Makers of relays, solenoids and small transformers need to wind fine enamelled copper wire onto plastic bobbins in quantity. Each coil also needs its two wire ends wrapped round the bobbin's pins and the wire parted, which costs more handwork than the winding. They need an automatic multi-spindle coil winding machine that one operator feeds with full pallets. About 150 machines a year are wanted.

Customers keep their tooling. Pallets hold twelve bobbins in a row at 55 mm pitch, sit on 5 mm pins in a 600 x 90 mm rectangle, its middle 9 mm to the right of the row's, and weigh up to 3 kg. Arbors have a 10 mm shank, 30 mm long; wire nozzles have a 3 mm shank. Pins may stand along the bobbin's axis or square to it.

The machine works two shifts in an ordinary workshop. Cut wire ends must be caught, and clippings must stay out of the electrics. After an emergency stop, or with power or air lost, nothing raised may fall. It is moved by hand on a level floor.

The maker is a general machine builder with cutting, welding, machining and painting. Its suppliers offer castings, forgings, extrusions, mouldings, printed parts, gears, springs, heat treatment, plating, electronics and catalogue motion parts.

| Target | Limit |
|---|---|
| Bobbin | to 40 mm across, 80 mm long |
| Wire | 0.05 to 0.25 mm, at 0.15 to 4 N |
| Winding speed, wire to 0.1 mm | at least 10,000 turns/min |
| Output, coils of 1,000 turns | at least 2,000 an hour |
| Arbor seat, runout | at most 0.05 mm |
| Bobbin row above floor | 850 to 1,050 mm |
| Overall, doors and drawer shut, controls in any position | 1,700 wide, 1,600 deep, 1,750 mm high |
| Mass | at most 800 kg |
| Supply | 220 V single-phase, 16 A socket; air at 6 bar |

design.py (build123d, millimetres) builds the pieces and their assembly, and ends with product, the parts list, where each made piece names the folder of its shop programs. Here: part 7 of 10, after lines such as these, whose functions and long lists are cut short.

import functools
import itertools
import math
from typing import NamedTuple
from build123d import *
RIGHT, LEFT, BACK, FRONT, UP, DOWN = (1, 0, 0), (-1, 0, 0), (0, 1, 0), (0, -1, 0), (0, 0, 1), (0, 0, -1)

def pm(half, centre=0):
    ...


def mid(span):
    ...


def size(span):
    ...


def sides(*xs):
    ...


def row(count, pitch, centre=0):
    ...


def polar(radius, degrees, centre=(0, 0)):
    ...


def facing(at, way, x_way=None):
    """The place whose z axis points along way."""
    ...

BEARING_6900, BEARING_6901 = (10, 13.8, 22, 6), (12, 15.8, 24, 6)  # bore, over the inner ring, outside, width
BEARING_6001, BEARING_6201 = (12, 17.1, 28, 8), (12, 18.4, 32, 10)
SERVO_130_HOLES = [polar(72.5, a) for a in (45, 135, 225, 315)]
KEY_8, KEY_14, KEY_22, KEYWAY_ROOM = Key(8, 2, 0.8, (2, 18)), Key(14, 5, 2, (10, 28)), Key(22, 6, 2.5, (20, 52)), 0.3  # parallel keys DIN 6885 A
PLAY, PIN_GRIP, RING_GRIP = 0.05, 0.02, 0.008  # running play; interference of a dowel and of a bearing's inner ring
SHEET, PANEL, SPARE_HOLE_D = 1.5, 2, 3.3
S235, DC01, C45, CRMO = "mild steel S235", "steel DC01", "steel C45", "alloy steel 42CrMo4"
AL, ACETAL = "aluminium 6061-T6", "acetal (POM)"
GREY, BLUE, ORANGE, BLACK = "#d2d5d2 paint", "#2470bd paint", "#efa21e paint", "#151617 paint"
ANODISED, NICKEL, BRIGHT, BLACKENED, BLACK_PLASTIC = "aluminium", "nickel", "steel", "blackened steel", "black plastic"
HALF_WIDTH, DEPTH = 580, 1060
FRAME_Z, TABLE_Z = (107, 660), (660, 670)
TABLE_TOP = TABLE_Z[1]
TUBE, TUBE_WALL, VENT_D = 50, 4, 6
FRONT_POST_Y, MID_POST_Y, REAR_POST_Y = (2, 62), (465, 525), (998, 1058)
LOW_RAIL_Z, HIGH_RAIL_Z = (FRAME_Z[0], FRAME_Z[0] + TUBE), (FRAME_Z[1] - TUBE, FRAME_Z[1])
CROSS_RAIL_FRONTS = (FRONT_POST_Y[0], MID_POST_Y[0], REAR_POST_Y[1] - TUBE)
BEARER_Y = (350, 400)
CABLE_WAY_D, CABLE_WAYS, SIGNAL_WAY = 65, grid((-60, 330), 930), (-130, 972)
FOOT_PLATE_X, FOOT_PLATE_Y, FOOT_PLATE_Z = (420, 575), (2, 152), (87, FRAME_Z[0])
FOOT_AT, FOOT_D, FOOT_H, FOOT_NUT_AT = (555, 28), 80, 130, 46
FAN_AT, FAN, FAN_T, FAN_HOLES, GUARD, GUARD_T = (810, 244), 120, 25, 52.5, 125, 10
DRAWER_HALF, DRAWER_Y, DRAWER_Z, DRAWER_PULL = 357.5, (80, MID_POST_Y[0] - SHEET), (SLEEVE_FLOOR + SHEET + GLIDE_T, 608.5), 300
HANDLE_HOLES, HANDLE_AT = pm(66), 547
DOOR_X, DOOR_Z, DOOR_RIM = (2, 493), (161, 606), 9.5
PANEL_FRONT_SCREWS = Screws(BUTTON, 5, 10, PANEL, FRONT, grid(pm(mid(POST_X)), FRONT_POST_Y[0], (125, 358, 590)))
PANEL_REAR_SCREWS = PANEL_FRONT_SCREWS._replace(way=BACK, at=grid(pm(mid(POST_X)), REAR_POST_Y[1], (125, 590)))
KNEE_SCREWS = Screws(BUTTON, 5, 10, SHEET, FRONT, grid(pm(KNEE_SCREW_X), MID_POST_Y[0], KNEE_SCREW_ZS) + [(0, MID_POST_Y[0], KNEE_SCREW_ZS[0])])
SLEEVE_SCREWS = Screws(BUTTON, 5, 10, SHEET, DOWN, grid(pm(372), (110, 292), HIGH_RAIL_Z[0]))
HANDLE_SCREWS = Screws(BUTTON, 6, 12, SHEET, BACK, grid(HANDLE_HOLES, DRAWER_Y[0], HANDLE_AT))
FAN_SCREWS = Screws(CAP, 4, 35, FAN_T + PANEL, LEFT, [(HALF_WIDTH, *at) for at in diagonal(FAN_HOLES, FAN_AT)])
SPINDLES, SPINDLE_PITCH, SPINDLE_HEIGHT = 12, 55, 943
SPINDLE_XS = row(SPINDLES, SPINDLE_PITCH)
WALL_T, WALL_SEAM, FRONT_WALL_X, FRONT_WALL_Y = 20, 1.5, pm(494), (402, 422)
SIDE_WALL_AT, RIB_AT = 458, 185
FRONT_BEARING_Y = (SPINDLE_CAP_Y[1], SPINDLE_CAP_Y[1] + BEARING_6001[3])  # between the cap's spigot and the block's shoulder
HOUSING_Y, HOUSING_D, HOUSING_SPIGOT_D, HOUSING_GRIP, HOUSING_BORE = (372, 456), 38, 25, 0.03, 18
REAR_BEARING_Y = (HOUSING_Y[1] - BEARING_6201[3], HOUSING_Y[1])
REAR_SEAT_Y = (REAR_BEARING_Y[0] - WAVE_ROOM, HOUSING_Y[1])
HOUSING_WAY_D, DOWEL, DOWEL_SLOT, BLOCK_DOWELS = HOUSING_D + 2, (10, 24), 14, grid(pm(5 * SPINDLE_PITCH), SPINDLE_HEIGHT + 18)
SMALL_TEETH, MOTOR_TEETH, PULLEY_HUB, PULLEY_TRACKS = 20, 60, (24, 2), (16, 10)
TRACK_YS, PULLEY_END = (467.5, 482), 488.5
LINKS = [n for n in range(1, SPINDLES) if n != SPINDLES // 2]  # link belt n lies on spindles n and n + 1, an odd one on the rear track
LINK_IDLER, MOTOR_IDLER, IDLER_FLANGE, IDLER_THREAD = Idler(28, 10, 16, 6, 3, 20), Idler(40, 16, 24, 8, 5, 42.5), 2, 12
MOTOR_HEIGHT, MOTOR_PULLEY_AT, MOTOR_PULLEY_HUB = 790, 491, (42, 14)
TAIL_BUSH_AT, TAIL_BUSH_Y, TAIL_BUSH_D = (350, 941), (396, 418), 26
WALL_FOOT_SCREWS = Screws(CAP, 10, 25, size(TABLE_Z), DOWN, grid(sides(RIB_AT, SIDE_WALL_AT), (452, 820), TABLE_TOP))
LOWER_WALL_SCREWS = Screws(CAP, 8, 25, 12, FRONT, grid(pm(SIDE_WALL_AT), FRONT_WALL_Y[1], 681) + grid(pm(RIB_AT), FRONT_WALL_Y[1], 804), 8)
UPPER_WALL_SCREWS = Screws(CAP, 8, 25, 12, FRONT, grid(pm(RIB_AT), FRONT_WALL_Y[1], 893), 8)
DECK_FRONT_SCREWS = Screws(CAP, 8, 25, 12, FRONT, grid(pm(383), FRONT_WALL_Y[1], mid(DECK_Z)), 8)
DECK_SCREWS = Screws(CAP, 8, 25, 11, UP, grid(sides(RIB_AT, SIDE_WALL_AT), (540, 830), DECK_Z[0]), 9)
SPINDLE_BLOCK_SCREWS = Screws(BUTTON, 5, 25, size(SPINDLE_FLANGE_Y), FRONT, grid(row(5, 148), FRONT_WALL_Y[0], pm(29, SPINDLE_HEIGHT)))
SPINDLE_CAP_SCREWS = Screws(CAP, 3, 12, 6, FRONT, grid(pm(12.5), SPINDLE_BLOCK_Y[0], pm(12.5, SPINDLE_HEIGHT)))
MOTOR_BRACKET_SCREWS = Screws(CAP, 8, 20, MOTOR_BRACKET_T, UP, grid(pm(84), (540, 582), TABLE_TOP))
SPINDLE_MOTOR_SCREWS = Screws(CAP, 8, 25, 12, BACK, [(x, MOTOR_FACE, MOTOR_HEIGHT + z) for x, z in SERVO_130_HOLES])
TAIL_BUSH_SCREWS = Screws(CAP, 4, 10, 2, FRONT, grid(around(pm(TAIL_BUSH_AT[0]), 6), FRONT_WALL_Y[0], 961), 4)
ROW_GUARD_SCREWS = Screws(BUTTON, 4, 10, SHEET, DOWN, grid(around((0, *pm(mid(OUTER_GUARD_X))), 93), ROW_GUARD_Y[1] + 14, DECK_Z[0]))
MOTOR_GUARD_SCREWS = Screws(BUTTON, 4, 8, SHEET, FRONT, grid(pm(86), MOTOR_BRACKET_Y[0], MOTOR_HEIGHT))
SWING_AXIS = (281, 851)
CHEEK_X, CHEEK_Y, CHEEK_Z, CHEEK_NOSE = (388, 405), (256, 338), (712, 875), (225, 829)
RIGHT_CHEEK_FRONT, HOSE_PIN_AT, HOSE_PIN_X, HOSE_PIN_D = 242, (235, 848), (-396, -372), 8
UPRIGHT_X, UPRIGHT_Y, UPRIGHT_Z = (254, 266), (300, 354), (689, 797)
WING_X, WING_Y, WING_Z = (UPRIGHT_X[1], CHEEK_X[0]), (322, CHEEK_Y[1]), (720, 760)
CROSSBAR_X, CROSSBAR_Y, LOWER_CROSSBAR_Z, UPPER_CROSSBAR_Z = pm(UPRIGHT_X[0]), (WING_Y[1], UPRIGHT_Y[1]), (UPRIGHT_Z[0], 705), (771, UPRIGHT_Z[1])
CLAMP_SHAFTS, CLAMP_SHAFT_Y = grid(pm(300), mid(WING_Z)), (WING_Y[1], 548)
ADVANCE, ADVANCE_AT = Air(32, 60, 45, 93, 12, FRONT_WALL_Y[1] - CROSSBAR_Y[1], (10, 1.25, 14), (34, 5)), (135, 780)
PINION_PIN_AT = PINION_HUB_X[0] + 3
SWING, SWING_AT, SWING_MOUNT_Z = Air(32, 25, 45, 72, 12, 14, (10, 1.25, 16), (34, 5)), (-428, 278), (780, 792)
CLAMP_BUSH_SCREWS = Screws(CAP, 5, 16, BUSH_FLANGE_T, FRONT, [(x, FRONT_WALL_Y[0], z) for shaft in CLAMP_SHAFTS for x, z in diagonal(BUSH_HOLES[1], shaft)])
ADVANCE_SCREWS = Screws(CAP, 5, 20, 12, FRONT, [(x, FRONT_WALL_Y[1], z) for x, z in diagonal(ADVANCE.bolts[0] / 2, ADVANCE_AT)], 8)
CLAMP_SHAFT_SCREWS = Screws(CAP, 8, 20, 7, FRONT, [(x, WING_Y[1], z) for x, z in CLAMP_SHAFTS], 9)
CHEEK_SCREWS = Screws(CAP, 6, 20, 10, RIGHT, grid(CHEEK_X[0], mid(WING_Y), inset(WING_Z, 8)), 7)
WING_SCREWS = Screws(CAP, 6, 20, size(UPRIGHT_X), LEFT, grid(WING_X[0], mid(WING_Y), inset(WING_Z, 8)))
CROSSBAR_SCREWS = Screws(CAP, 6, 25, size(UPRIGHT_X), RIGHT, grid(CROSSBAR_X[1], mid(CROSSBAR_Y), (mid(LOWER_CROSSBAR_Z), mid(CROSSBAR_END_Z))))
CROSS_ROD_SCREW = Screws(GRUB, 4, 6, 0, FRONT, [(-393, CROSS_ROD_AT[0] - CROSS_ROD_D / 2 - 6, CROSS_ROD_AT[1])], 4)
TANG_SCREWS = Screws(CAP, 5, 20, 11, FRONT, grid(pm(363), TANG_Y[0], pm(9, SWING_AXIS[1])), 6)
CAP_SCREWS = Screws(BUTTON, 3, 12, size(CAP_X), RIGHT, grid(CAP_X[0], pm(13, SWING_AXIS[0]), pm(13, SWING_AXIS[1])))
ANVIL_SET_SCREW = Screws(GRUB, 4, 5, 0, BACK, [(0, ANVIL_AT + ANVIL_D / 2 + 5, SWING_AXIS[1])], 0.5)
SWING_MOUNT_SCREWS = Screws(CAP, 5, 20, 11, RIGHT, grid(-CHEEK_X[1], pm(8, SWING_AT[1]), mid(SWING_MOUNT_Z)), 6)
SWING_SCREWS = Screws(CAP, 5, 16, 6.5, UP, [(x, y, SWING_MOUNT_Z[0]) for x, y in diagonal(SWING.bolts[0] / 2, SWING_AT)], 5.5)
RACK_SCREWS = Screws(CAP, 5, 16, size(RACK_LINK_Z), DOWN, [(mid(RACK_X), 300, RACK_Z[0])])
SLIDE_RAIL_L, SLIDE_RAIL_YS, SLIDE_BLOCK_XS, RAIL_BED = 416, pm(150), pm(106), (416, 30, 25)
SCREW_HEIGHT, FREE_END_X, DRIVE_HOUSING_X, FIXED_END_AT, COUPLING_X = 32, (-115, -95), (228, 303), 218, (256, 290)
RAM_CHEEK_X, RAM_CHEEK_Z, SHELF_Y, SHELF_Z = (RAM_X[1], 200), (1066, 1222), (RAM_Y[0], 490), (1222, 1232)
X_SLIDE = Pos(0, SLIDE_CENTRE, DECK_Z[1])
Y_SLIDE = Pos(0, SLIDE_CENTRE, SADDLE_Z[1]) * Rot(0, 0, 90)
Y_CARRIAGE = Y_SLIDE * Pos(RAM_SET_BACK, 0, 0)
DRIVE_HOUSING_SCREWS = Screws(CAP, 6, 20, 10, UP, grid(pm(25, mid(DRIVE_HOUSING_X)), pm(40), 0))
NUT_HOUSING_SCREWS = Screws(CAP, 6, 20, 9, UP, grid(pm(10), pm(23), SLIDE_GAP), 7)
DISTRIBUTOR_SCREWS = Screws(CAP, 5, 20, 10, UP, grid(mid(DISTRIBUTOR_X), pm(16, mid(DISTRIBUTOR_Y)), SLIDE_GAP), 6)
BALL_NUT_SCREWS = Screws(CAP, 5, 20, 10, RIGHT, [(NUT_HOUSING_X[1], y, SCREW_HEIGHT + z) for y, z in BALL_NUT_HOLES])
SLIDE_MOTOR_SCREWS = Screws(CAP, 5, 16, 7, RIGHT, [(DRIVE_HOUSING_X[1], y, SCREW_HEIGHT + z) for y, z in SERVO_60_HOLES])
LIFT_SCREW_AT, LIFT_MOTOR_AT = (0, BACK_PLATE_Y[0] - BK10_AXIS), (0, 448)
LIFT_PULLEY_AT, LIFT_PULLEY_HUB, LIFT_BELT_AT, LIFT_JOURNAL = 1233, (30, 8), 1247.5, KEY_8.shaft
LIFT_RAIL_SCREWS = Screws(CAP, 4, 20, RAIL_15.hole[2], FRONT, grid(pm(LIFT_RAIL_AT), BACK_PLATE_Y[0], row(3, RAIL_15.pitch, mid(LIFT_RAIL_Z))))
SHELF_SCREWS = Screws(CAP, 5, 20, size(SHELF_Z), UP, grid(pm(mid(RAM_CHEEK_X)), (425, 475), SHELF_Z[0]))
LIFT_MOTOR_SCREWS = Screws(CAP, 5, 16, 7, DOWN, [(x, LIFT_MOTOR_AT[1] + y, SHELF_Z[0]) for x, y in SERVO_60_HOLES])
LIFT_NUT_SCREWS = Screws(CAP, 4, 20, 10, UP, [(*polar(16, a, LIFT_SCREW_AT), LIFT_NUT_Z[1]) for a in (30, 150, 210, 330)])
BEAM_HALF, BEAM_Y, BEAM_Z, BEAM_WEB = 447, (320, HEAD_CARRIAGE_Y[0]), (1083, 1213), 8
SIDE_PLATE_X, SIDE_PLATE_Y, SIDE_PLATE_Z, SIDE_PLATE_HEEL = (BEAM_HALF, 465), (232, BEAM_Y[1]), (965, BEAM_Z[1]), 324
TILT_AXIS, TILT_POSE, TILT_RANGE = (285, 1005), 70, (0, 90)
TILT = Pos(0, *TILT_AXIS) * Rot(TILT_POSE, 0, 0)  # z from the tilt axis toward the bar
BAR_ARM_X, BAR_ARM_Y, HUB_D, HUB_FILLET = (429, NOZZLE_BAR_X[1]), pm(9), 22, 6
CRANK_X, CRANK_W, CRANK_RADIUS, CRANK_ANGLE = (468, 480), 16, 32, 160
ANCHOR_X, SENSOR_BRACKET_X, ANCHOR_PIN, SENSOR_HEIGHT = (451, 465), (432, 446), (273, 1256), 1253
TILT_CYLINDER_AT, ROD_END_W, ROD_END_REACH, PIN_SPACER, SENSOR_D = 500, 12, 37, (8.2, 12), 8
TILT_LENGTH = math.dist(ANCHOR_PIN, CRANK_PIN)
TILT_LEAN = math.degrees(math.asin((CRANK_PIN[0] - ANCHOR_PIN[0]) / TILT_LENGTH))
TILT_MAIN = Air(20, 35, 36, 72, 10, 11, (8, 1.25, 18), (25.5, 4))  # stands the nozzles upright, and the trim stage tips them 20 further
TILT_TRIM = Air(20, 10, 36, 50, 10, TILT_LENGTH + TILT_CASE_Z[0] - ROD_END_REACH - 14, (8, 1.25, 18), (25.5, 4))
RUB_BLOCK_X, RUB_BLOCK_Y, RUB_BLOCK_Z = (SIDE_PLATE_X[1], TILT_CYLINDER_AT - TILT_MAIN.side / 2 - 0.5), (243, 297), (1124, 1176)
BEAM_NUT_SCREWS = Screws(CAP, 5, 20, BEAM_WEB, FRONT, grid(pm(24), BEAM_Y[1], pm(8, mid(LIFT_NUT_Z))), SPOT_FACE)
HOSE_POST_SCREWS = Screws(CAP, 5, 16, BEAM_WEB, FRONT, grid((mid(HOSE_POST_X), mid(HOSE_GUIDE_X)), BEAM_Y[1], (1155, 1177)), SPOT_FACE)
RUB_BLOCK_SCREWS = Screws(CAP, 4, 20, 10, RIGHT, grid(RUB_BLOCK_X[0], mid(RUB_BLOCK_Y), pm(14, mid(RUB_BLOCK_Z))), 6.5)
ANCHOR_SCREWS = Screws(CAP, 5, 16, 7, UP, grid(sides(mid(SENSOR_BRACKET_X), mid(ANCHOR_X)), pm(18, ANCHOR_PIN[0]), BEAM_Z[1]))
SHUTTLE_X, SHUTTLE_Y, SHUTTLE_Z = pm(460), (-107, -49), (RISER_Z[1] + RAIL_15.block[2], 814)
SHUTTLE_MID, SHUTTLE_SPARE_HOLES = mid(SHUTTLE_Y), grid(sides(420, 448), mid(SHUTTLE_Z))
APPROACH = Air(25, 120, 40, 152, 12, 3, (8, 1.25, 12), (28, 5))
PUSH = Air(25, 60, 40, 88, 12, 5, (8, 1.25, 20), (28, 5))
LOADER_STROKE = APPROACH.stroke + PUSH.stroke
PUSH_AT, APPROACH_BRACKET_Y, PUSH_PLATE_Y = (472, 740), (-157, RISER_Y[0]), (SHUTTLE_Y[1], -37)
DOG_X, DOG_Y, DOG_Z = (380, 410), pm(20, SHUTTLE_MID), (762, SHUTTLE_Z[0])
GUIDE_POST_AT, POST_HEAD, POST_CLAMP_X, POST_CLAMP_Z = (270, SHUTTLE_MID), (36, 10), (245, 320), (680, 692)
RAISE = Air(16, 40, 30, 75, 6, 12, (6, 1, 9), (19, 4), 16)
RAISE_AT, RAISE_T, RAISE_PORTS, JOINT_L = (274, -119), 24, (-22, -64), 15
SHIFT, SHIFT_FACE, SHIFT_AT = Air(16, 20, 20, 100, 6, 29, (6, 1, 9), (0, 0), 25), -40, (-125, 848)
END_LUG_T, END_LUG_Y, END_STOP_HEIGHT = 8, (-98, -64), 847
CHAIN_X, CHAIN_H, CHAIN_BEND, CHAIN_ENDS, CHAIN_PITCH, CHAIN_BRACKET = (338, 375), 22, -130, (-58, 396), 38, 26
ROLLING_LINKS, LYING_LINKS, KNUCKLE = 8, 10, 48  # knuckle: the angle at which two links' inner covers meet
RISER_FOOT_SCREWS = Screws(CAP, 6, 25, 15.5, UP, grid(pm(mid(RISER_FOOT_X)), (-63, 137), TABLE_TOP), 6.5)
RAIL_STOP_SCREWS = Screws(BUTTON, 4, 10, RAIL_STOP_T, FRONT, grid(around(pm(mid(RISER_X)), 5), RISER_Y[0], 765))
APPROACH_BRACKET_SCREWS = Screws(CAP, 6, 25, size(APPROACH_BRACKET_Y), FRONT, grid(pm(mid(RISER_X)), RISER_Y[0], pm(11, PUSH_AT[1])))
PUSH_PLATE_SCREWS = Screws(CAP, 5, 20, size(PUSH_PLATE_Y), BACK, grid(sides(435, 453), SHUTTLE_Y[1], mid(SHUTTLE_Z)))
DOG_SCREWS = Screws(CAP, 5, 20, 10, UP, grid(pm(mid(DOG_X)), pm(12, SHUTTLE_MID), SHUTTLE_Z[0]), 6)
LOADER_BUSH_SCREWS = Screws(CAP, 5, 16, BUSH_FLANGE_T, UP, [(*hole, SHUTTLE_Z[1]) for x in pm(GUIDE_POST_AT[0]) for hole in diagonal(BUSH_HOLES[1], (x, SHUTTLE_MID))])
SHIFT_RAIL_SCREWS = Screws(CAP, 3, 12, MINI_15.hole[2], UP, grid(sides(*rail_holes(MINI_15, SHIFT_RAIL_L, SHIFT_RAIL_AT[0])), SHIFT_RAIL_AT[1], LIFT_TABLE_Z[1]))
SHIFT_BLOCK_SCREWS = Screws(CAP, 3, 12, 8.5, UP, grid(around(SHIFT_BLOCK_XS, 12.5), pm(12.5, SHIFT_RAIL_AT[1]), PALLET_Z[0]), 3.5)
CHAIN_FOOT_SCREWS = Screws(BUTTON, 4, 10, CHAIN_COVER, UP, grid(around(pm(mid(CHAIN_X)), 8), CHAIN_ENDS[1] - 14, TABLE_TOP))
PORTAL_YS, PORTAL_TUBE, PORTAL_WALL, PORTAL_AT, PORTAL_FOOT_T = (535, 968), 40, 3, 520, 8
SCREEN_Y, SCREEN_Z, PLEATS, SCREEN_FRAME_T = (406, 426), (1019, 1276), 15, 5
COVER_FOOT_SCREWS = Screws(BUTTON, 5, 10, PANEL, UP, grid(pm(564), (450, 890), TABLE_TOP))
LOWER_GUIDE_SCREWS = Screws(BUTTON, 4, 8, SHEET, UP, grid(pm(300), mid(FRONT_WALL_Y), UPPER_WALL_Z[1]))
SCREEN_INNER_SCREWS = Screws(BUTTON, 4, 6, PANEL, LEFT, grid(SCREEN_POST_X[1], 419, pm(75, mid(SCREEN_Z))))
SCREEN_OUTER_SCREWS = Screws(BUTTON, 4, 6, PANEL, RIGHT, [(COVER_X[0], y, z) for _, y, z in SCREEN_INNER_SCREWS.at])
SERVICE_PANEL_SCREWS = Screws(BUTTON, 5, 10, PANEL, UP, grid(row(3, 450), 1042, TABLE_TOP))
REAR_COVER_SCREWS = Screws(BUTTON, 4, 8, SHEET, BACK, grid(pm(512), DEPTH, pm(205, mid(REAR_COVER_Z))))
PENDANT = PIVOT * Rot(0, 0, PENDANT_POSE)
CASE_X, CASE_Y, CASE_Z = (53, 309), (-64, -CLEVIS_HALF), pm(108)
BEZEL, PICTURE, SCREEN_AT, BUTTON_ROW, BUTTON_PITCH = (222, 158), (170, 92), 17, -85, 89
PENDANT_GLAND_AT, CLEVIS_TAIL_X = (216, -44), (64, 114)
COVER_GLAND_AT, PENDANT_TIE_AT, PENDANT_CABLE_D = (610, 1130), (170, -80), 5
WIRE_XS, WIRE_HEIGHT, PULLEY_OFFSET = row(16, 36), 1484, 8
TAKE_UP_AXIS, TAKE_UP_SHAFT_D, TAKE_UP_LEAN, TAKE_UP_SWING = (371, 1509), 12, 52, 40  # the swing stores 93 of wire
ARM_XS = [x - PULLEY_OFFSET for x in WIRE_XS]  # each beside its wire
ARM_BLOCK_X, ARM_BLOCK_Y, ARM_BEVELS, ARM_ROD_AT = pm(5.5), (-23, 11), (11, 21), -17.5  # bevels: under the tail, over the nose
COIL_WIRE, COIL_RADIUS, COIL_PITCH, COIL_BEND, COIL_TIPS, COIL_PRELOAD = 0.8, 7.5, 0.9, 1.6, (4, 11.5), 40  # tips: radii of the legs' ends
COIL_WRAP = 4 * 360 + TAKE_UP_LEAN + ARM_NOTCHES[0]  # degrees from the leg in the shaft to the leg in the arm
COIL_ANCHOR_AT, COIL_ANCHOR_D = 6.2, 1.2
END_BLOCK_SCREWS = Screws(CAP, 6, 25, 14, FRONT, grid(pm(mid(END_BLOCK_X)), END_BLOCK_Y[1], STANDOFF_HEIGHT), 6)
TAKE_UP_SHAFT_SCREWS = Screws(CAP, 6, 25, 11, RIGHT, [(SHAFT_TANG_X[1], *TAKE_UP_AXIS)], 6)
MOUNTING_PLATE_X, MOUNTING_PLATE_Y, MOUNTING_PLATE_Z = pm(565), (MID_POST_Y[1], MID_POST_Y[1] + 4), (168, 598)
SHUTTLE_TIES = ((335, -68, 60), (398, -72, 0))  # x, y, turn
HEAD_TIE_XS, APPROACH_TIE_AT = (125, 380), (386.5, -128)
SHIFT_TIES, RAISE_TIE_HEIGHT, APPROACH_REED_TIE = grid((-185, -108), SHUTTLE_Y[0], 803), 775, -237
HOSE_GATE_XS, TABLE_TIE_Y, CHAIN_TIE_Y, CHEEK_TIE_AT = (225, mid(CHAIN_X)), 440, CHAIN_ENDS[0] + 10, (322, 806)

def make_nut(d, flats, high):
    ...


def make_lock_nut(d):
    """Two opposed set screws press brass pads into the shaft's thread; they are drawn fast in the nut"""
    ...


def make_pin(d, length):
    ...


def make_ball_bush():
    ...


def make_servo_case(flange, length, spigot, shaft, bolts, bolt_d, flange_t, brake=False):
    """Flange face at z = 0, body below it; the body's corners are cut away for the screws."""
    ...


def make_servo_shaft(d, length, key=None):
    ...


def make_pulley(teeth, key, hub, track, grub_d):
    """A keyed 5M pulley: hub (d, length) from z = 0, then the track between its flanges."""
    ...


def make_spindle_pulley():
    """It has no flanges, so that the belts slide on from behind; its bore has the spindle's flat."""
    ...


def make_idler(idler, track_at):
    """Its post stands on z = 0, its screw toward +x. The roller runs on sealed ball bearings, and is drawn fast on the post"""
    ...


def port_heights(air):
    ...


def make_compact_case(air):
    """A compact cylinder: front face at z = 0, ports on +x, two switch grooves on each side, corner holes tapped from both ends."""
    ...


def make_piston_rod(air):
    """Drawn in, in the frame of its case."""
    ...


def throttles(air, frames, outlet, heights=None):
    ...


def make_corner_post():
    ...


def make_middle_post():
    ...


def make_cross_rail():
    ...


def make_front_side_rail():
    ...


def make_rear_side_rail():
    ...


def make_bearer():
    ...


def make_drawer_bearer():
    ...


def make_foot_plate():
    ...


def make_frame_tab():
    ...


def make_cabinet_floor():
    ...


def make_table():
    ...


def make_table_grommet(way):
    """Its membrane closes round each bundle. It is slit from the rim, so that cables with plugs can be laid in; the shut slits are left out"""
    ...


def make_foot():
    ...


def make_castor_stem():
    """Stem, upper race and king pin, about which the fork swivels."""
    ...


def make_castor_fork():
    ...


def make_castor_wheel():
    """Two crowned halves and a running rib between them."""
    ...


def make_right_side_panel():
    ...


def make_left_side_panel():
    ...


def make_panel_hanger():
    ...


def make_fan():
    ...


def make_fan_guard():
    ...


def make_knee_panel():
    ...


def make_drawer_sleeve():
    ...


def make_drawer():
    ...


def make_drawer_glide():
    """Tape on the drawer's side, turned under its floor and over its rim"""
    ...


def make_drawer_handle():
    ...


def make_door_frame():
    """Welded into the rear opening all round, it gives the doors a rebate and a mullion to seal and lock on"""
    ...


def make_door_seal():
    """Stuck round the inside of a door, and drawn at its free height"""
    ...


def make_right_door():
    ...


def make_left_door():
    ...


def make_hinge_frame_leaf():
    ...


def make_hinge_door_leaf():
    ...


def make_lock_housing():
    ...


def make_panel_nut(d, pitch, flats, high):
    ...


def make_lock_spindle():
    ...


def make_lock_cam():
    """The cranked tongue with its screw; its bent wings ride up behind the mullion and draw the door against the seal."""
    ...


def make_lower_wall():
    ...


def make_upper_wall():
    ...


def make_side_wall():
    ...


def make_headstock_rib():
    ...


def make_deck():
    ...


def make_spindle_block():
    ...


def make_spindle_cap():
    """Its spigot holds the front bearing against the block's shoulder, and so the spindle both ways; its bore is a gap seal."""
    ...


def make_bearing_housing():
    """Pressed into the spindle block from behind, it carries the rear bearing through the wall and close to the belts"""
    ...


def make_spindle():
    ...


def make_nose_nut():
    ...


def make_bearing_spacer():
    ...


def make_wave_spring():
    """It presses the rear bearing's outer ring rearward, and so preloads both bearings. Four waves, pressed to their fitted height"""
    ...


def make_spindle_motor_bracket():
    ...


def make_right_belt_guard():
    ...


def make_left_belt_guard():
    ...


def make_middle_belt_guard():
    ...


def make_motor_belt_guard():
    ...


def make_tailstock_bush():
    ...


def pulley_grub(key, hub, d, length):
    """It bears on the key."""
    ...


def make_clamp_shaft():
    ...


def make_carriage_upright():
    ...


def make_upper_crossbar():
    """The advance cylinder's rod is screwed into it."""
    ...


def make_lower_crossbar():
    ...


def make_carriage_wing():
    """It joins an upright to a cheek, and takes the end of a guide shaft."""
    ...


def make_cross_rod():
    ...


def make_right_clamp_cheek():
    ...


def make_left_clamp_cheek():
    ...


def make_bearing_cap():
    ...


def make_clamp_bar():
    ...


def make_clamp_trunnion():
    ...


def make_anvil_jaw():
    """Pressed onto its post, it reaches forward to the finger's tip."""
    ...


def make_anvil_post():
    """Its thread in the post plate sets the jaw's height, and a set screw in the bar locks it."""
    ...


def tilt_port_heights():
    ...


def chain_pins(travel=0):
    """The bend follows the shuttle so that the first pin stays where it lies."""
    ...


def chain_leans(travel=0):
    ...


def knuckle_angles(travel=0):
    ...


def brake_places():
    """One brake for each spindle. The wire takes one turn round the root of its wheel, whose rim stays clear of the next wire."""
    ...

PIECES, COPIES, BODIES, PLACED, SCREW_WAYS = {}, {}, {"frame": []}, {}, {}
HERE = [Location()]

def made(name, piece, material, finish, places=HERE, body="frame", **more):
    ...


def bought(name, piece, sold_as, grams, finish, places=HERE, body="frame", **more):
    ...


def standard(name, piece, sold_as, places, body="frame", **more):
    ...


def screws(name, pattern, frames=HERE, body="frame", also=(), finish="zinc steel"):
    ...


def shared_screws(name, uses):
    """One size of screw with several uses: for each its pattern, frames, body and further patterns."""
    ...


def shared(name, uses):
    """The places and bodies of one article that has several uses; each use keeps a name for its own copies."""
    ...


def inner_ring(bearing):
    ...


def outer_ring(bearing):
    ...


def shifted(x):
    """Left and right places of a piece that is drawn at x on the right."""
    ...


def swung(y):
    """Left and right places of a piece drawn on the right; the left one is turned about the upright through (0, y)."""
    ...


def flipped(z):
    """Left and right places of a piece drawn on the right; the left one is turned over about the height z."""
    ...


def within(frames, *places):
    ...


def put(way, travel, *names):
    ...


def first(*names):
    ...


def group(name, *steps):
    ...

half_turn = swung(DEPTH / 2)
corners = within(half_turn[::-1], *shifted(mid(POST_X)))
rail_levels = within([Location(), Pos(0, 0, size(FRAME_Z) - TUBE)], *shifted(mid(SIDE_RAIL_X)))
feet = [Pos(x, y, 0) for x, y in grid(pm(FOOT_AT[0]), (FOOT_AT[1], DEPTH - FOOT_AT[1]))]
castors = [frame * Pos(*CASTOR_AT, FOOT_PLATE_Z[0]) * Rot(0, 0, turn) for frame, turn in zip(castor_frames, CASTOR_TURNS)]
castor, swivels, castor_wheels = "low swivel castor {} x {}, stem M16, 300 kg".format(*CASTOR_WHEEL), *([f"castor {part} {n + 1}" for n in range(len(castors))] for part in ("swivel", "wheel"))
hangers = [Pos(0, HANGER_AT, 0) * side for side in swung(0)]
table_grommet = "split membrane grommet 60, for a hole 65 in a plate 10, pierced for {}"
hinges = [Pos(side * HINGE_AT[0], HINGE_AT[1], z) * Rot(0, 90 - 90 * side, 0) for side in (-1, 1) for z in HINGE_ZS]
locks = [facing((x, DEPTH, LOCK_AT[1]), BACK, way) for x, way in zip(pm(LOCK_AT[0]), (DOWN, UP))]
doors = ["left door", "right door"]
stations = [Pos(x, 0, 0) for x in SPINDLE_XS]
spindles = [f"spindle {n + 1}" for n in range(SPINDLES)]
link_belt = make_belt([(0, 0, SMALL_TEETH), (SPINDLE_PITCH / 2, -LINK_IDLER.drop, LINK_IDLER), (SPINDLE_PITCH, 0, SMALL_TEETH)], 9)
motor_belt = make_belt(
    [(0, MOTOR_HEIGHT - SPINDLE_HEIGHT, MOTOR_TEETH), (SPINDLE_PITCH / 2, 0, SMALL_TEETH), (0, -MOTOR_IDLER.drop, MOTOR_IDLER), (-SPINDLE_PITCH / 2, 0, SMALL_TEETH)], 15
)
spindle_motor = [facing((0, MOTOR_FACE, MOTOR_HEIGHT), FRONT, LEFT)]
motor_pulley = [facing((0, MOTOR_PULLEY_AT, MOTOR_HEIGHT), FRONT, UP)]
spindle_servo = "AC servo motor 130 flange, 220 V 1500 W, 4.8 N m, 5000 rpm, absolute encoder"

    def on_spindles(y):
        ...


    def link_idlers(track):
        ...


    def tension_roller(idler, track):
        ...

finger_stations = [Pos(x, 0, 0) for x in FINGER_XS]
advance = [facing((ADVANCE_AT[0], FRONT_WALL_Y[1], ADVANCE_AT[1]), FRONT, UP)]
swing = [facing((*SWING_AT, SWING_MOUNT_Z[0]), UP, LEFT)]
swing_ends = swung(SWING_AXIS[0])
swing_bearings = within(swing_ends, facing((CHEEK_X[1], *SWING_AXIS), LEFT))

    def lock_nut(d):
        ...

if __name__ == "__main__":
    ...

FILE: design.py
    def compact(air):
        return f"compact air cylinder bore {air.bore} stroke {air.stroke}, 6 bar, with reed switches"

    slides, carriages = [X_SLIDE, Y_SLIDE], [X_SLIDE, Y_CARRIAGE]
    bases, riders, rotors = ["frame", "saddle"], ["saddle", "ram"], ["sideways screw", "traverse screw"]
    slide_motors = [slide * facing((DRIVE_HOUSING_X[1], 0, SCREW_HEIGHT), LEFT, sockets) for slide, sockets in zip(slides, (UP, FRONT))]
    slide_blocks = within(carriages, *[facing((x, y, RAIL_BED[2]), UP, way) for x, way in zip(SLIDE_BLOCK_XS, (LEFT, RIGHT)) for y in SLIDE_RAIL_YS])
    slide_servo = "AC servo motor 60 flange, 220 V 400 W, 1.27 N m, 3000 rpm, absolute encoder"
    lift_servo = slide_servo + ", brake 1.3 N m"
    lift_motor = [Pos(*LIFT_MOTOR_AT, SHELF_Z[0])]
    lift_screw_pulley, lift_motor_pulley = [Pos(*LIFT_SCREW_AT, LIFT_PULLEY_AT)], [Pos(*LIFT_MOTOR_AT, LIFT_PULLEY_AT)]

    def slide_steps(n, plate):
        def own(*names):
            return [copy for name in names for copy in COPIES[name][n * len(COPIES[name]) // 2 : (n + 1) * len(COPIES[name]) // 2]]

        out, back = ((RIGHT, LEFT), (BACK, FRONT))[n]
        return [
            put(UP, 30, *own("Rail bed", "Support pad")),
            put(UP, 30, *own("Slide rail")),
            put(UP, 60, *own("Slide rail screw")),
            put(out, 450, *own("Slide block")),
            group(
                rotors[n],
                first(*own("Slide ball screw", "Slide ball nut")),
                put(back, 200, *own("Nut housing")),
                put(out, 30, *own("Ball nut screw")),
                put(back, 50, own("Slide buffer")[0]),
                put(back, 30, *own("Slide free support")),
                put(out, 200, own("Slide buffer")[1]),
                put(out, 200, *own("Buffer block")),
                put(out, 60, *own("Slide fixed support")),
                put(out, 30, *own("Slide lock nut")),
                put(out, 30, *own("Coupling")),
                put(out, 80, *own("Drive housing")),
                put(back, 30, *own("Fixed support screw")),
                put(out, 40, *own("Slide motor case", "Slide motor shaft")),
                put(out, 110, *own("Slide motor screw")),
            ),
            put(UP, 80, f"@{rotors[n]}"),
            put(UP, 80, *own("Free support screw", "Drive housing screw", "Buffer block screw")),
            group(riders[n], first(plate), put(DOWN, 20, *own("Grease distributor")), put(UP, 40, *own("Distributor screw"))),
            put(UP, 50, f"@{riders[n]}"),
            put(UP, 40, *own("Slide block screw", "Nut housing screw")),
        ]

    tilt_cylinders = [Pos(side * TILT_CYLINDER_AT, *ANCHOR_PIN) * Rot(TILT_LEAN, 0, 0) * Rot(0, 0, 90 - 90 * side) for side in (-1, 1)]
    crank_pins = within(tilt_cylinders, facing((0, 0, -TILT_LENGTH), DOWN))
    rod_ends = tilt_cylinders + crank_pins
    tilt_rods, tilt_barrels, tilt_trims = ([f"{side} tilt {part}" for side in ("left", "right")] for part in ("rod", "barrel", "trim"))
    tilt_bearings = within(swung(TILT_AXIS[0]), facing((SIDE_PLATE_X[1], *TILT_AXIS), LEFT))
    cross_pins = [Pos(PINION_PIN_AT, *SWING_AXIS), *[TILT * facing((x, 0, 0), BACK) for x in pm(mid(BAR_ARM_X))], *[TILT * Pos(x, 0, 0) for x in pm(mid(CRANK_X))]]
    tilt_throttles = [place for frame, way in zip(tilt_cylinders, (FRONT, BACK)) for place in throttles(TILT_MAIN, [frame], way, tilt_port_heights())]
    tilt_cylinder = f"back-to-back compact air cylinder bore {TILT_MAIN.bore} strokes {TILT_MAIN.stroke} and {TILT_TRIM.stroke}, 6 bar, with reed switches"
    approaches = [facing((x, APPROACH_BRACKET_Y[0], PUSH_AT[1]), BACK, DOWN) for x in pm(PUSH_AT[0])]
    pushes = [facing((x, SHUTTLE_Y[1] - PUSH.out, PUSH_AT[1]), BACK, UP) for x in pm(PUSH_AT[0])]
    raises = within(swung(RAISE_AT[1]), Pos(*RAISE_AT, SHUTTLE_Z[1]))
    shift = [facing((SHIFT_FACE, *SHIFT_AT), RIGHT, FRONT)]
    approach_throttles = [place for frame, inward in zip(approaches, (FRONT, BACK)) for way, z in zip((DOWN, inward), port_heights(APPROACH)) for place in throttles(APPROACH, [frame], way, [z])]
    push_throttles = [place for frame, way in zip(pushes, (FRONT, BACK)) for place in throttles(PUSH, [frame], way)]
    raise_throttles = [place for frame, way in zip(raises, (BACK, FRONT)) for place in throttles(RAISE, [frame], way, RAISE_PORTS)]
    shift_throttles = throttles(SHIFT, shift, (0, 1, -1))
    raise_cylinder = "free-mount air cylinder bore 16 stroke 40, 6 bar, with reed switches"
    shift_cylinder = "round air cylinder bore 16 stroke 20, 6 bar, with reed switches"
    energy_chain = "covered energy chain 18 x 29, pitch 38, 18 links, with end brackets and their M4 inserts"
    chains = [[f"{side} chain link {n + 1}" for n in range(ROLLING_LINKS)] for side in ("left", "right")]
    chain_links = chains[0] + chains[1]
    knuckles = [Pos(x, *pin) * Rot(-lean, 0, 0) for x in pm(mid(CHAIN_X)) for pin, lean in zip(chain_pins(), chain_leans())]

    def loader_at(travel):
        turns = [round(now - drawn, 2) for now, drawn in zip(knuckle_angles(travel), knuckle_angles())]
        rolled = {link: turn for chain in chains for link, turn in zip(chain, turns) if link not in chain[3:5]}
        approach = min(travel, APPROACH.stroke)
        return {"move": {"loader approach": approach, "loader push": travel - approach, **rolled}, "seconds": 0.12, "steady": True}

    loader_stations = row(7, LOADER_STROKE / 6, LOADER_STROKE / 2)

    def at_loader_stops(at):
        return [facing((x, y, at[1]), way) for y, way in ((DOG_Y[0], FRONT), (DOG_Y[1] + LOADER_STROKE, BACK)) for x in pm(at[0])]

    def at_pallet_end(x, way):
        return [facing((x, mid(END_LUG_Y), END_STOP_HEIGHT), way)]

    portals = [Pos(0, y, 0) for y in PORTAL_YS]
    portal_legs = within(portals, *[Pos(x, 0, 0) for x in pm(PORTAL_AT)])
    screens = flipped(mid(SCREEN_Z))
    buttons = [PENDANT * facing((x, CASE_Y[0], BUTTON_ROW), FRONT) for x in row(3, BUTTON_PITCH, mid(CASE_X))]
    touch_panel = [PENDANT * facing((mid(CASE_X), CASE_Y[0], SCREEN_AT), FRONT)]
    pendant_gland = [PENDANT * facing((*PENDANT_GLAND_AT, CASE_Z[0]), DOWN)]
    cover_gland = [facing((HALF_WIDTH, *COVER_GLAND_AT), RIGHT)]
    pendant_front = touch_panel[0].z_axis.direction
    arm_seats = [Pos(x, *TAKE_UP_AXIS) for x in ARM_XS]
    arms = within(arm_seats, Rot(TAKE_UP_LEAN, 0, 0))
    arm_rods = within(arms, Pos(0, ARM_ROD_AT, 0))
    coil_tips = [Pos(COIL_ANCHOR_AT - COIL_PITCH * angle / 360, *polar(radius, angle)) for radius, angle in zip(COIL_TIPS, (0, COIL_WRAP))]
    take_ups = [f"take-up {n + 1}" for n in range(len(WIRE_XS))]
    guide_pulley = "ceramic wire guide pulley 22 x 7 with ball bearing, on an angle bracket with captive screw M3"
    take_up_rod = "tensioner rod 4 x 112, glass fibre, with ceramic pulley 22 x 7"
    wire_brake = "magnetic hysteresis wire tensioner 0.5 to 5.5 N, 25 W, with ball bearings, locking dial and rubber-lined wheel 34, on a post M8"
    brake_stations = [Pos(x, y, 0) for x, y in brake_places()]
    brakes = [f"brake wheel {n + 1}" for n in range(SPINDLES)]

    def on_plate(z, *xs):
        return [Pos(x, MOUNTING_PLATE_Y[1], z) for x in xs]

    rail_devices = ("Circuit breaker", "Contactor", "Slide drive breaker", "Supply breaker", "Power supply", "Terminal row", "Safety relay", "Brake relay")
    black_throttles = {
        "Advance throttle": (throttles(ADVANCE, advance, BACK), ["frame"]),
        "Tilt throttle": (tilt_throttles, tilt_barrels),
        "Approach throttle": (approach_throttles, ["frame"]),
        "Push throttle": (push_throttles, ["push cylinders"]),
    }
    white_throttles = {
        "Swing throttle": (throttles(SWING, swing, FRONT), ["clamp carriage"]),
        "Raise throttle": (raise_throttles, ["shuttle"]),
        "Shift throttle": (shift_throttles, ["lift table"]),
    }

    tie_mounts = {
        "Shuttle tie mount": ([Pos(side * x, y, SHUTTLE_Z[1]) * Rot(0, 0, side * turn) for side in (-1, 1) for x, y, turn in SHUTTLE_TIES], ["shuttle"]),
        "Shift tie mount": ([facing(at, FRONT) for at in SHIFT_TIES], ["shuttle"]),
        "Table tie mount": ([facing((x, APPROACH_TIE_AT[1], TABLE_TOP), UP, BACK) for x in pm(APPROACH_TIE_AT[0])], ["frame"]),
        "Head tie mount": ([facing((x, mid(BEAM_Y), BEAM_Z[0]), DOWN) for x in sides(*HEAD_TIE_XS)], ["head"]),
        "Cheek tie mount": ([facing((-mid(CHEEK_X), CHEEK_Y[1], CHEEK_TIE_AT[1]), BACK)], ["clamp carriage"]),
    }
    lock_nuts = {
        "Spindle lock nut": (on_spindles(PULLEY_END), spindles),
        "Slide lock nut": (within(slides, facing((FIXED_END_AT + 27 + PLAY, 0, SCREW_HEIGHT), RIGHT)), rotors),
    }
    ball_bushes = {
        "Clamp ball bush": ([facing((x, FRONT_WALL_Y[0], z), FRONT) for x, z in CLAMP_SHAFTS], ["frame"]),
        "Loader ball bush": ([Pos(x, SHUTTLE_MID, SHUTTLE_Z[1]) for x in pm(GUIDE_POST_AT[0])], ["shuttle"]),
    }
    cabinet_screws = {"Side panel screw": (PANEL_FRONT_SCREWS, HERE, "frame", [PANEL_REAR_SCREWS]), "Knee room screw": (KNEE_SCREWS, HERE, "frame", [SLEEVE_SCREWS])}
    wall_screws = {"Front wall screw": (LOWER_WALL_SCREWS, HERE, "frame", [UPPER_WALL_SCREWS]), "Deck screw": (DECK_SCREWS, HERE, "frame", [DECK_FRONT_SCREWS])}
    bush_screws = {"Clamp bush screw": (CLAMP_BUSH_SCREWS,), "Loader bush screw": (LOADER_BUSH_SCREWS, HERE, "shuttle")}
    swing_screws = {"Swing cylinder screw": (SWING_SCREWS, HERE, "clamp carriage"), "Rack screw": (RACK_SCREWS, HERE, "rack")}
    wing_screws = {use: (pattern, swung(mid(WING_Y)), "clamp carriage") for use, pattern in (("Clamp cheek screw", CHEEK_SCREWS), ("Upright screw", WING_SCREWS))}
    housing_screws = {"Drive housing screw": (DRIVE_HOUSING_SCREWS, slides, bases), "Nut housing screw": (NUT_HOUSING_SCREWS, carriages, riders)}
    bed_screws = {"Rail stop screw": (RAIL_STOP_SCREWS,), "Chain foot screw": (CHAIN_FOOT_SCREWS,)}
    shuttle_screws = {"Push plate screw": (PUSH_PLATE_SCREWS, HERE, "shuttle"), "Dog screw": (DOG_SCREWS, HERE, "shuttle")}
    shift_screws = {"Shift rail screw": (SHIFT_RAIL_SCREWS, HERE, "lift table"), "Shift block screw": (SHIFT_BLOCK_SCREWS, HERE, "pallet")}
    cover_screws = {"Cover foot screw": (COVER_FOOT_SCREWS,), "Service panel screw": (SERVICE_PANEL_SCREWS,)}
    screen_screws = {"Screen inner screw": (SCREEN_INNER_SCREWS, screens, "saddle"), "Screen outer screw": (SCREEN_OUTER_SCREWS, screens)}
    clamp_screws = {"Advance cylinder screw": (ADVANCE_SCREWS,), "Trunnion screw": (TANG_SCREWS, HERE, "clamp bar"), "Swing mount screw": (SWING_MOUNT_SCREWS, HERE, "clamp carriage")}
    slide_screws = {
        "Distributor screw": (DISTRIBUTOR_SCREWS, carriages, riders),
        "Ball nut screw": (BALL_NUT_SCREWS, carriages, riders),
        "Shelf screw": (SHELF_SCREWS, HERE, "ram"),
        "Beam nut screw": (BEAM_NUT_SCREWS, HERE, "head"),
    }
    lift_screws = {"Lift rail screw": (LIFT_RAIL_SCREWS, HERE, "ram"), "Lift nut screw": (LIFT_NUT_SCREWS, HERE, "head"), "Rub block screw": (RUB_BLOCK_SCREWS, swung(mid(RUB_BLOCK_Y)), "head")}
    motor_screws = {"Slide motor screw": (SLIDE_MOTOR_SCREWS, slides, bases), "Lift motor screw": (LIFT_MOTOR_SCREWS, HERE, "ram")}
    fitting_screws = {"Hose post screw": (HOSE_POST_SCREWS, HERE, "head"), "Anchor screw": (ANCHOR_SCREWS, HERE, "head")}
    loader_screws = {"Riser foot screw": (RISER_FOOT_SCREWS,), "Approach bracket screw": (APPROACH_BRACKET_SCREWS,)}
    guard_screws = {"Motor guard screw": (MOTOR_GUARD_SCREWS,), "Lower guide screw": (LOWER_GUIDE_SCREWS,), "Rear cover screw": (REAR_COVER_SCREWS,)}
    take_up_screws = {"End block screw": (END_BLOCK_SCREWS,), "Take-up shaft screw": (TAKE_UP_SHAFT_SCREWS, swung(TAKE_UP_AXIS[0]))}

    assembly = Compound(children=[
        *made("Corner post", make_corner_post(), S235, GREY, corners),  # Corner post
        *made("Middle post", make_middle_post(), S235, GREY, flipped(mid(FRAME_Z))),  # Middle post
        *made("Cross rail", make_cross_rail(), S235, GREY, [Pos(0, y, z) for z in (LOW_RAIL_Z[0], HIGH_RAIL_Z[0]) for y in CROSS_RAIL_FRONTS]),  # Cross rail
        *made("Front side rail", make_front_side_rail(), S235, GREY, rail_levels),  # Front side rail
        *made("Rear side rail", make_rear_side_rail(), S235, GREY, rail_levels),  # Rear side rail
        *made("Bearer", make_bearer(), S235, GREY),  # Bearer
        *made("Drawer bearer", make_drawer_bearer(), S235, GREY, swung(mid((FRONT_POST_Y[0] + TUBE, BEARER_Y[0])))),  # Drawer bearer
        *made("Foot plate", make_foot_plate(), S235, GREY, within(half_turn, *flipped(mid(FOOT_PLATE_Z)))),  # Foot plate
        *made("Frame tab", make_frame_tab(), S235, GREY, [Pos(0, MID_POST_Y[0], LOW_RAIL_Z[1])]),  # Frame tab
        *made("Door frame", make_door_frame(), S235, GREY),  # Door frame
        *made("Cabinet floor", make_cabinet_floor(), DC01, GREY),  # Cabinet floor
        *made("Table", make_table(), S235, GREY),  # Table
        *bought("Spindle grommet", make_table_grommet(CABLE_WAYS[0]), table_grommet.format("one bundle"), 16, "black rubber", [Pos(*CABLE_WAYS[0], mid(TABLE_Z))], material="rubber"),  # Spindle grommet
        *bought("Power grommet", make_table_grommet(CABLE_WAYS[1]), table_grommet.format("four bundles"), 16, "black rubber", [Pos(*CABLE_WAYS[1], mid(TABLE_Z))], material="rubber"),  # Power grommet
        *bought("Signal grommet", make_table_grommet(SIGNAL_WAY), table_grommet.format("seven bundles"), 16, "black rubber", [Pos(*SIGNAL_WAY, mid(TABLE_Z))], material="rubber"),  # Signal grommet
        *bought("Levelling foot", make_foot(), "levelling foot M16, pad 80, rubber sole", 650, "stainless steel", feet),  # Levelling foot
        *standard("Foot nut", make_nut(16, 24, 14.8), "ISO4032 M16", within(feet, Pos(0, 0, FOOT_NUT_AT))),  # Foot nut
        *bought("Castor stem", make_castor_stem(), castor, 190, "zinc steel", castors),  # Castor stem
        *bought("Castor fork", make_castor_fork(), castor, 230, BLACK, castors, swivels),  # Castor fork
        *bought("Castor wheel", make_castor_wheel(), castor, 170, BLACK_PLASTIC, castors, castor_wheels),  # Castor wheel
        *made("Left side panel", make_left_side_panel(), DC01, GREY),  # Left side panel
        *made("Right side panel", make_right_side_panel(), DC01, GREY),  # Right side panel
        *made("Panel hanger", make_panel_hanger(), DC01, GREY, hangers),  # Panel hanger
        *shared_screws("Cabinet panel screw", cabinet_screws),  # Cabinet panel screw
        *bought("Fan", make_fan(), "fan 120 x 25, 24 V 4 W", 160, BLACK_PLASTIC, within(swung(FAN_AT[0]), facing((HALF_WIDTH - PANEL, *FAN_AT), LEFT))),  # Fan
        *bought("Fan guard", make_fan_guard(), "fan filter guard 120", 50, BLACK_PLASTIC, within(swung(FAN_AT[0]), facing((HALF_WIDTH, *FAN_AT), RIGHT))),  # Fan guard
        *screws("Fan screw", FAN_SCREWS, swung(FAN_AT[0])),  # Fan screw
        *made("Knee panel", make_knee_panel(), DC01, GREY),  # Knee panel
        *made("Drawer sleeve", make_drawer_sleeve(), DC01, GREY),  # Drawer sleeve
        *made("Drawer", make_drawer(), DC01, GREY, body="drawer"),  # Drawer
        *bought("Drawer glide", make_drawer_glide(), "self-adhesive UHMW-PE glide tape 0.5 x 125", 22, "white plastic", swung(mid(DRAWER_Y)), "drawer"),  # Drawer glide
        *bought("Drawer handle", make_drawer_handle(), "bridge handle 132, M6", 70, BLACK_PLASTIC, [Pos(0, DRAWER_Y[0], HANDLE_AT)], "drawer"),  # Drawer handle
        *screws("Handle screw", HANDLE_SCREWS, body="drawer"),  # Handle screw
        *made("Left door", make_left_door(), DC01, GREY, body="left door"),  # Left door
        *made("Right door", make_right_door(), DC01, GREY, body="right door"),  # Right door
        *bought("Door seal", make_door_seal(), "self-adhesive soft EPDM foam seal 12 x 12", 25, "black rubber", shifted(mid(DOOR_X)), doors, material="foam"),  # Door seal
        *bought("Hinge frame leaf", make_hinge_frame_leaf(), "weld-on butt hinge 60", 70, GREY, hinges, material=S235),  # Hinge frame leaf
        *bought("Hinge door leaf", make_hinge_door_leaf(), "weld-on butt hinge 60", 40, GREY, hinges, doors, material=S235),  # Hinge door leaf
        *bought("Lock housing", make_lock_housing(), "quarter-turn lock 22, square key", 35, "chrome", locks, doors),  # Lock housing
        *bought("Lock spindle", make_lock_spindle(), "quarter-turn lock 22, square key", 30, "chrome", locks, ["left lock", "right lock"]),  # Lock spindle
        *bought("Lock cam", make_lock_cam(), "cam 40 with lead-in wings for a quarter-turn lock, with screw M6", 32, "chrome", locks, ["left lock", "right lock"]),  # Lock cam
        *bought("Lock nut", make_panel_nut(22, 1.5, 27, 4), "panel nut M22x1.5", 8, "zinc steel", within(locks, Pos(0, 0, -SHEET - 4)), doors),  # Lock nut
        *made("Lower wall", make_lower_wall(), S235, BLACK),  # Lower wall
        *made("Upper wall", make_upper_wall(), S235, BLACK),  # Upper wall
        *made("Side wall", make_side_wall(), S235, BLACK, shifted(SIDE_WALL_AT)),  # Side wall
        *made("Headstock rib", make_headstock_rib(), S235, BLACK, shifted(RIB_AT)),  # Headstock rib
        *made("Deck", make_deck(), S235, BLACKENED),  # Deck
        *screws("Wall foot screw", WALL_FOOT_SCREWS),  # Wall foot screw
        *shared_screws("Wall and deck screw", wall_screws),  # Wall and deck screw
        *made("Tailstock bush", make_tailstock_bush(), C45, NICKEL, shifted(TAIL_BUSH_AT[0])),  # Tailstock bush
        *screws("Tailstock bush screw", TAIL_BUSH_SCREWS, finish=BLACKENED),  # Tailstock bush screw
        *made("Spindle block", make_spindle_block(), C45, BLACKENED),  # Spindle block
        *screws("Spindle block screw", SPINDLE_BLOCK_SCREWS),  # Spindle block screw
        *standard("Spindle block dowel", make_pin(*DOWEL), "ISO2338 {}x{}".format(*DOWEL), [facing((x, FRONT_WALL_Y[0] - DOWEL[1] / 2, z), BACK) for x, z in BLOCK_DOWELS]),  # Spindle block dowel
        *made("Bearing housing", make_bearing_housing(), C45, BLACKENED, stations),  # Bearing housing
        *made("Spindle cap", make_spindle_cap(), C45, NICKEL, stations),  # Spindle cap
        *screws("Spindle cap screw", SPINDLE_CAP_SCREWS, stations),  # Spindle cap screw
        *standard("Front bearing outer", outer_ring(BEARING_6001), "BEARING 6001", on_spindles(FRONT_BEARING_Y[0])),  # Front bearing outer
        *standard("Front bearing inner", inner_ring(BEARING_6001), "BEARING 6001", on_spindles(FRONT_BEARING_Y[0]), spindles),  # Front bearing inner
        *standard("Rear bearing outer", outer_ring(BEARING_6201), "BEARING 6201", on_spindles(REAR_BEARING_Y[0])),  # Rear bearing outer
        *standard("Rear bearing inner", inner_ring(BEARING_6201), "BEARING 6201", on_spindles(REAR_BEARING_Y[0]), spindles),  # Rear bearing inner
        *made("Spindle", make_spindle(), CRMO, BRIGHT, stations, spindles),  # Spindle
        *made("Nose nut", make_nose_nut(), CRMO, NICKEL, stations, spindles),  # Nose nut
        *made("Bearing spacer", make_bearing_spacer(), C45, BRIGHT, on_spindles(FRONT_BEARING_Y[1]), spindles),  # Bearing spacer
        *bought("Wave spring", make_wave_spring(), "bearing preload wave spring 31.5 x 26.5 x 0.35, free height 3, 50 N at 2", 0.6, BRIGHT, on_spindles(REAR_SEAT_Y[0]), material="spring steel"),  # Wave spring
        *bought("Spindle pulley", make_spindle_pulley(), "timing pulley 5M, 20 teeth, 30 wide, no flanges, D bore 12", 50, ANODISED, on_spindles(HOUSING_Y[1]), spindles),  # Spindle pulley
        *bought("Bearing lock nut", make_lock_nut(12), lock_nut(12), 15, BLACKENED, *shared("Bearing lock nut", lock_nuts)),  # Bearing lock nut
        *bought("Link belt", link_belt, "timing belt 215-5M-9", 8, "black rubber", [facing((SPINDLE_XS[n - 1], TRACK_YS[n % 2], SPINDLE_HEIGHT), FRONT) for n in LINKS], material="rubber"),  # Link belt
        *bought("Motor belt", motor_belt, "timing belt 710-5M-15", 44, "black rubber", [facing((0, TRACK_YS[0], SPINDLE_HEIGHT), FRONT)], material="rubber"),  # Motor belt
        *bought("Front link idler", make_idler(LINK_IDLER, TRACK_YS[0]), tension_roller(LINK_IDLER, 0), 115, "zinc steel", link_idlers(0)),  # Front link idler
        *bought("Rear link idler", make_idler(LINK_IDLER, TRACK_YS[1]), tension_roller(LINK_IDLER, 1), 140, "zinc steel", link_idlers(1)),  # Rear link idler
        *bought("Motor belt idler", make_idler(MOTOR_IDLER, TRACK_YS[0]), tension_roller(MOTOR_IDLER, 0), 300, "zinc steel", [facing((0, FRONT_WALL_Y[1], SPINDLE_HEIGHT - MOTOR_IDLER.drop), BACK)]),  # Motor belt idler
        *made("Spindle motor bracket", make_spindle_motor_bracket(), S235, BLACKENED),  # Spindle motor bracket
        *screws("Motor bracket screw", MOTOR_BRACKET_SCREWS),  # Motor bracket screw
        *bought("Spindle motor case", make_servo_case(130, 170, (110, 6), KEY_22.shaft, SERVO_130_HOLES, 9, 12), spindle_servo, 7200, BLACK, spindle_motor),  # Spindle motor case
        *bought("Spindle motor shaft", make_servo_shaft(KEY_22.shaft, 55, KEY_22), spindle_servo, 280, BRIGHT, [facing(spindle_motor[0].position, FRONT, UP)], "spindle motor"),  # Spindle motor shaft
        *screws("Spindle motor screw", SPINDLE_MOTOR_SCREWS),  # Spindle motor screw
        *bought("Motor pulley", make_pulley(MOTOR_TEETH, KEY_22, MOTOR_PULLEY_HUB, PULLEY_TRACKS[0], 6), "timing pulley 5M, 60 teeth, bore 22 with keyway", 370, ANODISED, motor_pulley, "spindle motor"),  # Motor pulley
        *screws("Motor pulley set screw", pulley_grub(KEY_22, MOTOR_PULLEY_HUB, 6, 8), motor_pulley, "spindle motor"),  # Motor pulley set screw
        *made("Motor belt guard", make_motor_belt_guard(), DC01, BLACK),  # Motor belt guard
        *shared_screws("Guard screw", guard_screws),  # Guard screw
        *made("Middle belt guard", make_middle_belt_guard(), DC01, BLACK),  # Middle belt guard
        *made("Left belt guard", make_left_belt_guard(), DC01, BLACK),  # Left belt guard
        *made("Right belt guard", make_right_belt_guard(), DC01, BLACK),  # Right belt guard
        *screws("Row guard screw", ROW_GUARD_SCREWS),  # Row guard screw
        *bought("Ball bush", make_ball_bush(), "flanged linear ball bush LMK20L", 260, BRIGHT, *shared("Ball bush", ball_bushes)),  # Ball bush
        *shared_screws("Ball bush screw", bush_screws),  # Ball bush screw
        *bought("Advance cylinder", make_compact_case(ADVANCE), compact(ADVANCE), 330, ANODISED, advance),  # Advance cylinder
        *bought("Advance rod", make_piston_rod(ADVANCE), compact(ADVANCE), 160, "chrome", advance, "clamp carriage"),  # Advance rod
        *shared_screws("Carriage fixing screw", clamp_screws),  # Carriage fixing screw
        *made("Clamp shaft", make_clamp_shaft(), "hardened shaft steel", "chrome", shifted(CLAMP_SHAFTS[1][0]), "clamp carriage"),  # Clamp shaft
        *made("Carriage upright", make_carriage_upright(), AL, ANODISED, shifted(mid(UPRIGHT_X)), "clamp carriage"),  # Carriage upright
        *made("Upper crossbar", make_upper_crossbar(), AL, ANODISED, body="clamp carriage"),  # Upper crossbar
        *made("Lower crossbar", make_lower_crossbar(), AL, ANODISED, body="clamp carriage"),  # Lower crossbar
        *screws("Crossbar screw", CROSSBAR_SCREWS, swung(mid(CROSSBAR_Y)), "clamp carriage"),  # Crossbar screw
        *made("Carriage wing", make_carriage_wing(), S235, BLACKENED, flipped(mid(WING_Z)), "clamp carriage"),  # Carriage wing
        *made("Cross rod", make_cross_rod(), C45, NICKEL, body="clamp carriage"),  # Cross rod
        *screws("Cross rod set screw", CROSS_ROD_SCREW, body="clamp carriage"),  # Cross rod set screw
        *screws("Clamp shaft screw", CLAMP_SHAFT_SCREWS, body="clamp carriage"),  # Clamp shaft screw

        *made("Left clamp cheek", make_left_clamp_cheek(), AL, ANODISED, body="clamp carriage"),  # Left clamp cheek
        *made("Right clamp cheek", make_right_clamp_cheek(), AL, ANODISED, body="clamp carriage"),  # Right clamp cheek
        *shared_screws("Carriage wing screw", wing_screws),  # Carriage wing screw
        *standard("Hose pin", make_pin(HOSE_PIN_D, size(HOSE_PIN_X)), f"ISO2338 {HOSE_PIN_D}x{size(HOSE_PIN_X)}", [facing((HOSE_PIN_X[0], *HOSE_PIN_AT), RIGHT)], "clamp carriage"),  # Hose pin
        *standard("Swing bearing outer", outer_ring(BEARING_6901), "BEARING 6901", swing_bearings, "clamp carriage"),  # Swing bearing outer
        *standard("Swing bearing inner", inner_ring(BEARING_6901), "BEARING 6901", swing_bearings, "clamp bar"),  # Swing bearing inner
        *made("Bearing cap", make_bearing_cap(), S235, BLACKENED, swing_ends, "clamp carriage"),  # Bearing cap
        *screws("Bearing cap screw", CAP_SCREWS, swing_ends, "clamp carriage"),  # Bearing cap screw
        *made("Clamp bar", make_clamp_bar(), AL, ANODISED, body="clamp bar"),  # Clamp bar
        *made("Clamp trunnion", make_clamp_trunnion(), C45, BLACKENED, swing_ends, "clamp bar"),  # Clamp trunnion
        *made("Anvil post", make_anvil_post(), C45, NICKEL, finger_stations, "clamp bar"),  # Anvil post
        *made("Anvil jaw", make_anvil_jaw(), C45, BLACKENED, finger_stations, "clamp bar"),  # Anvil jaw
        *screws("Anvil set screw", ANVIL_SET_SCREW, finger_stations, "clamp bar"),  # Anvil set screw
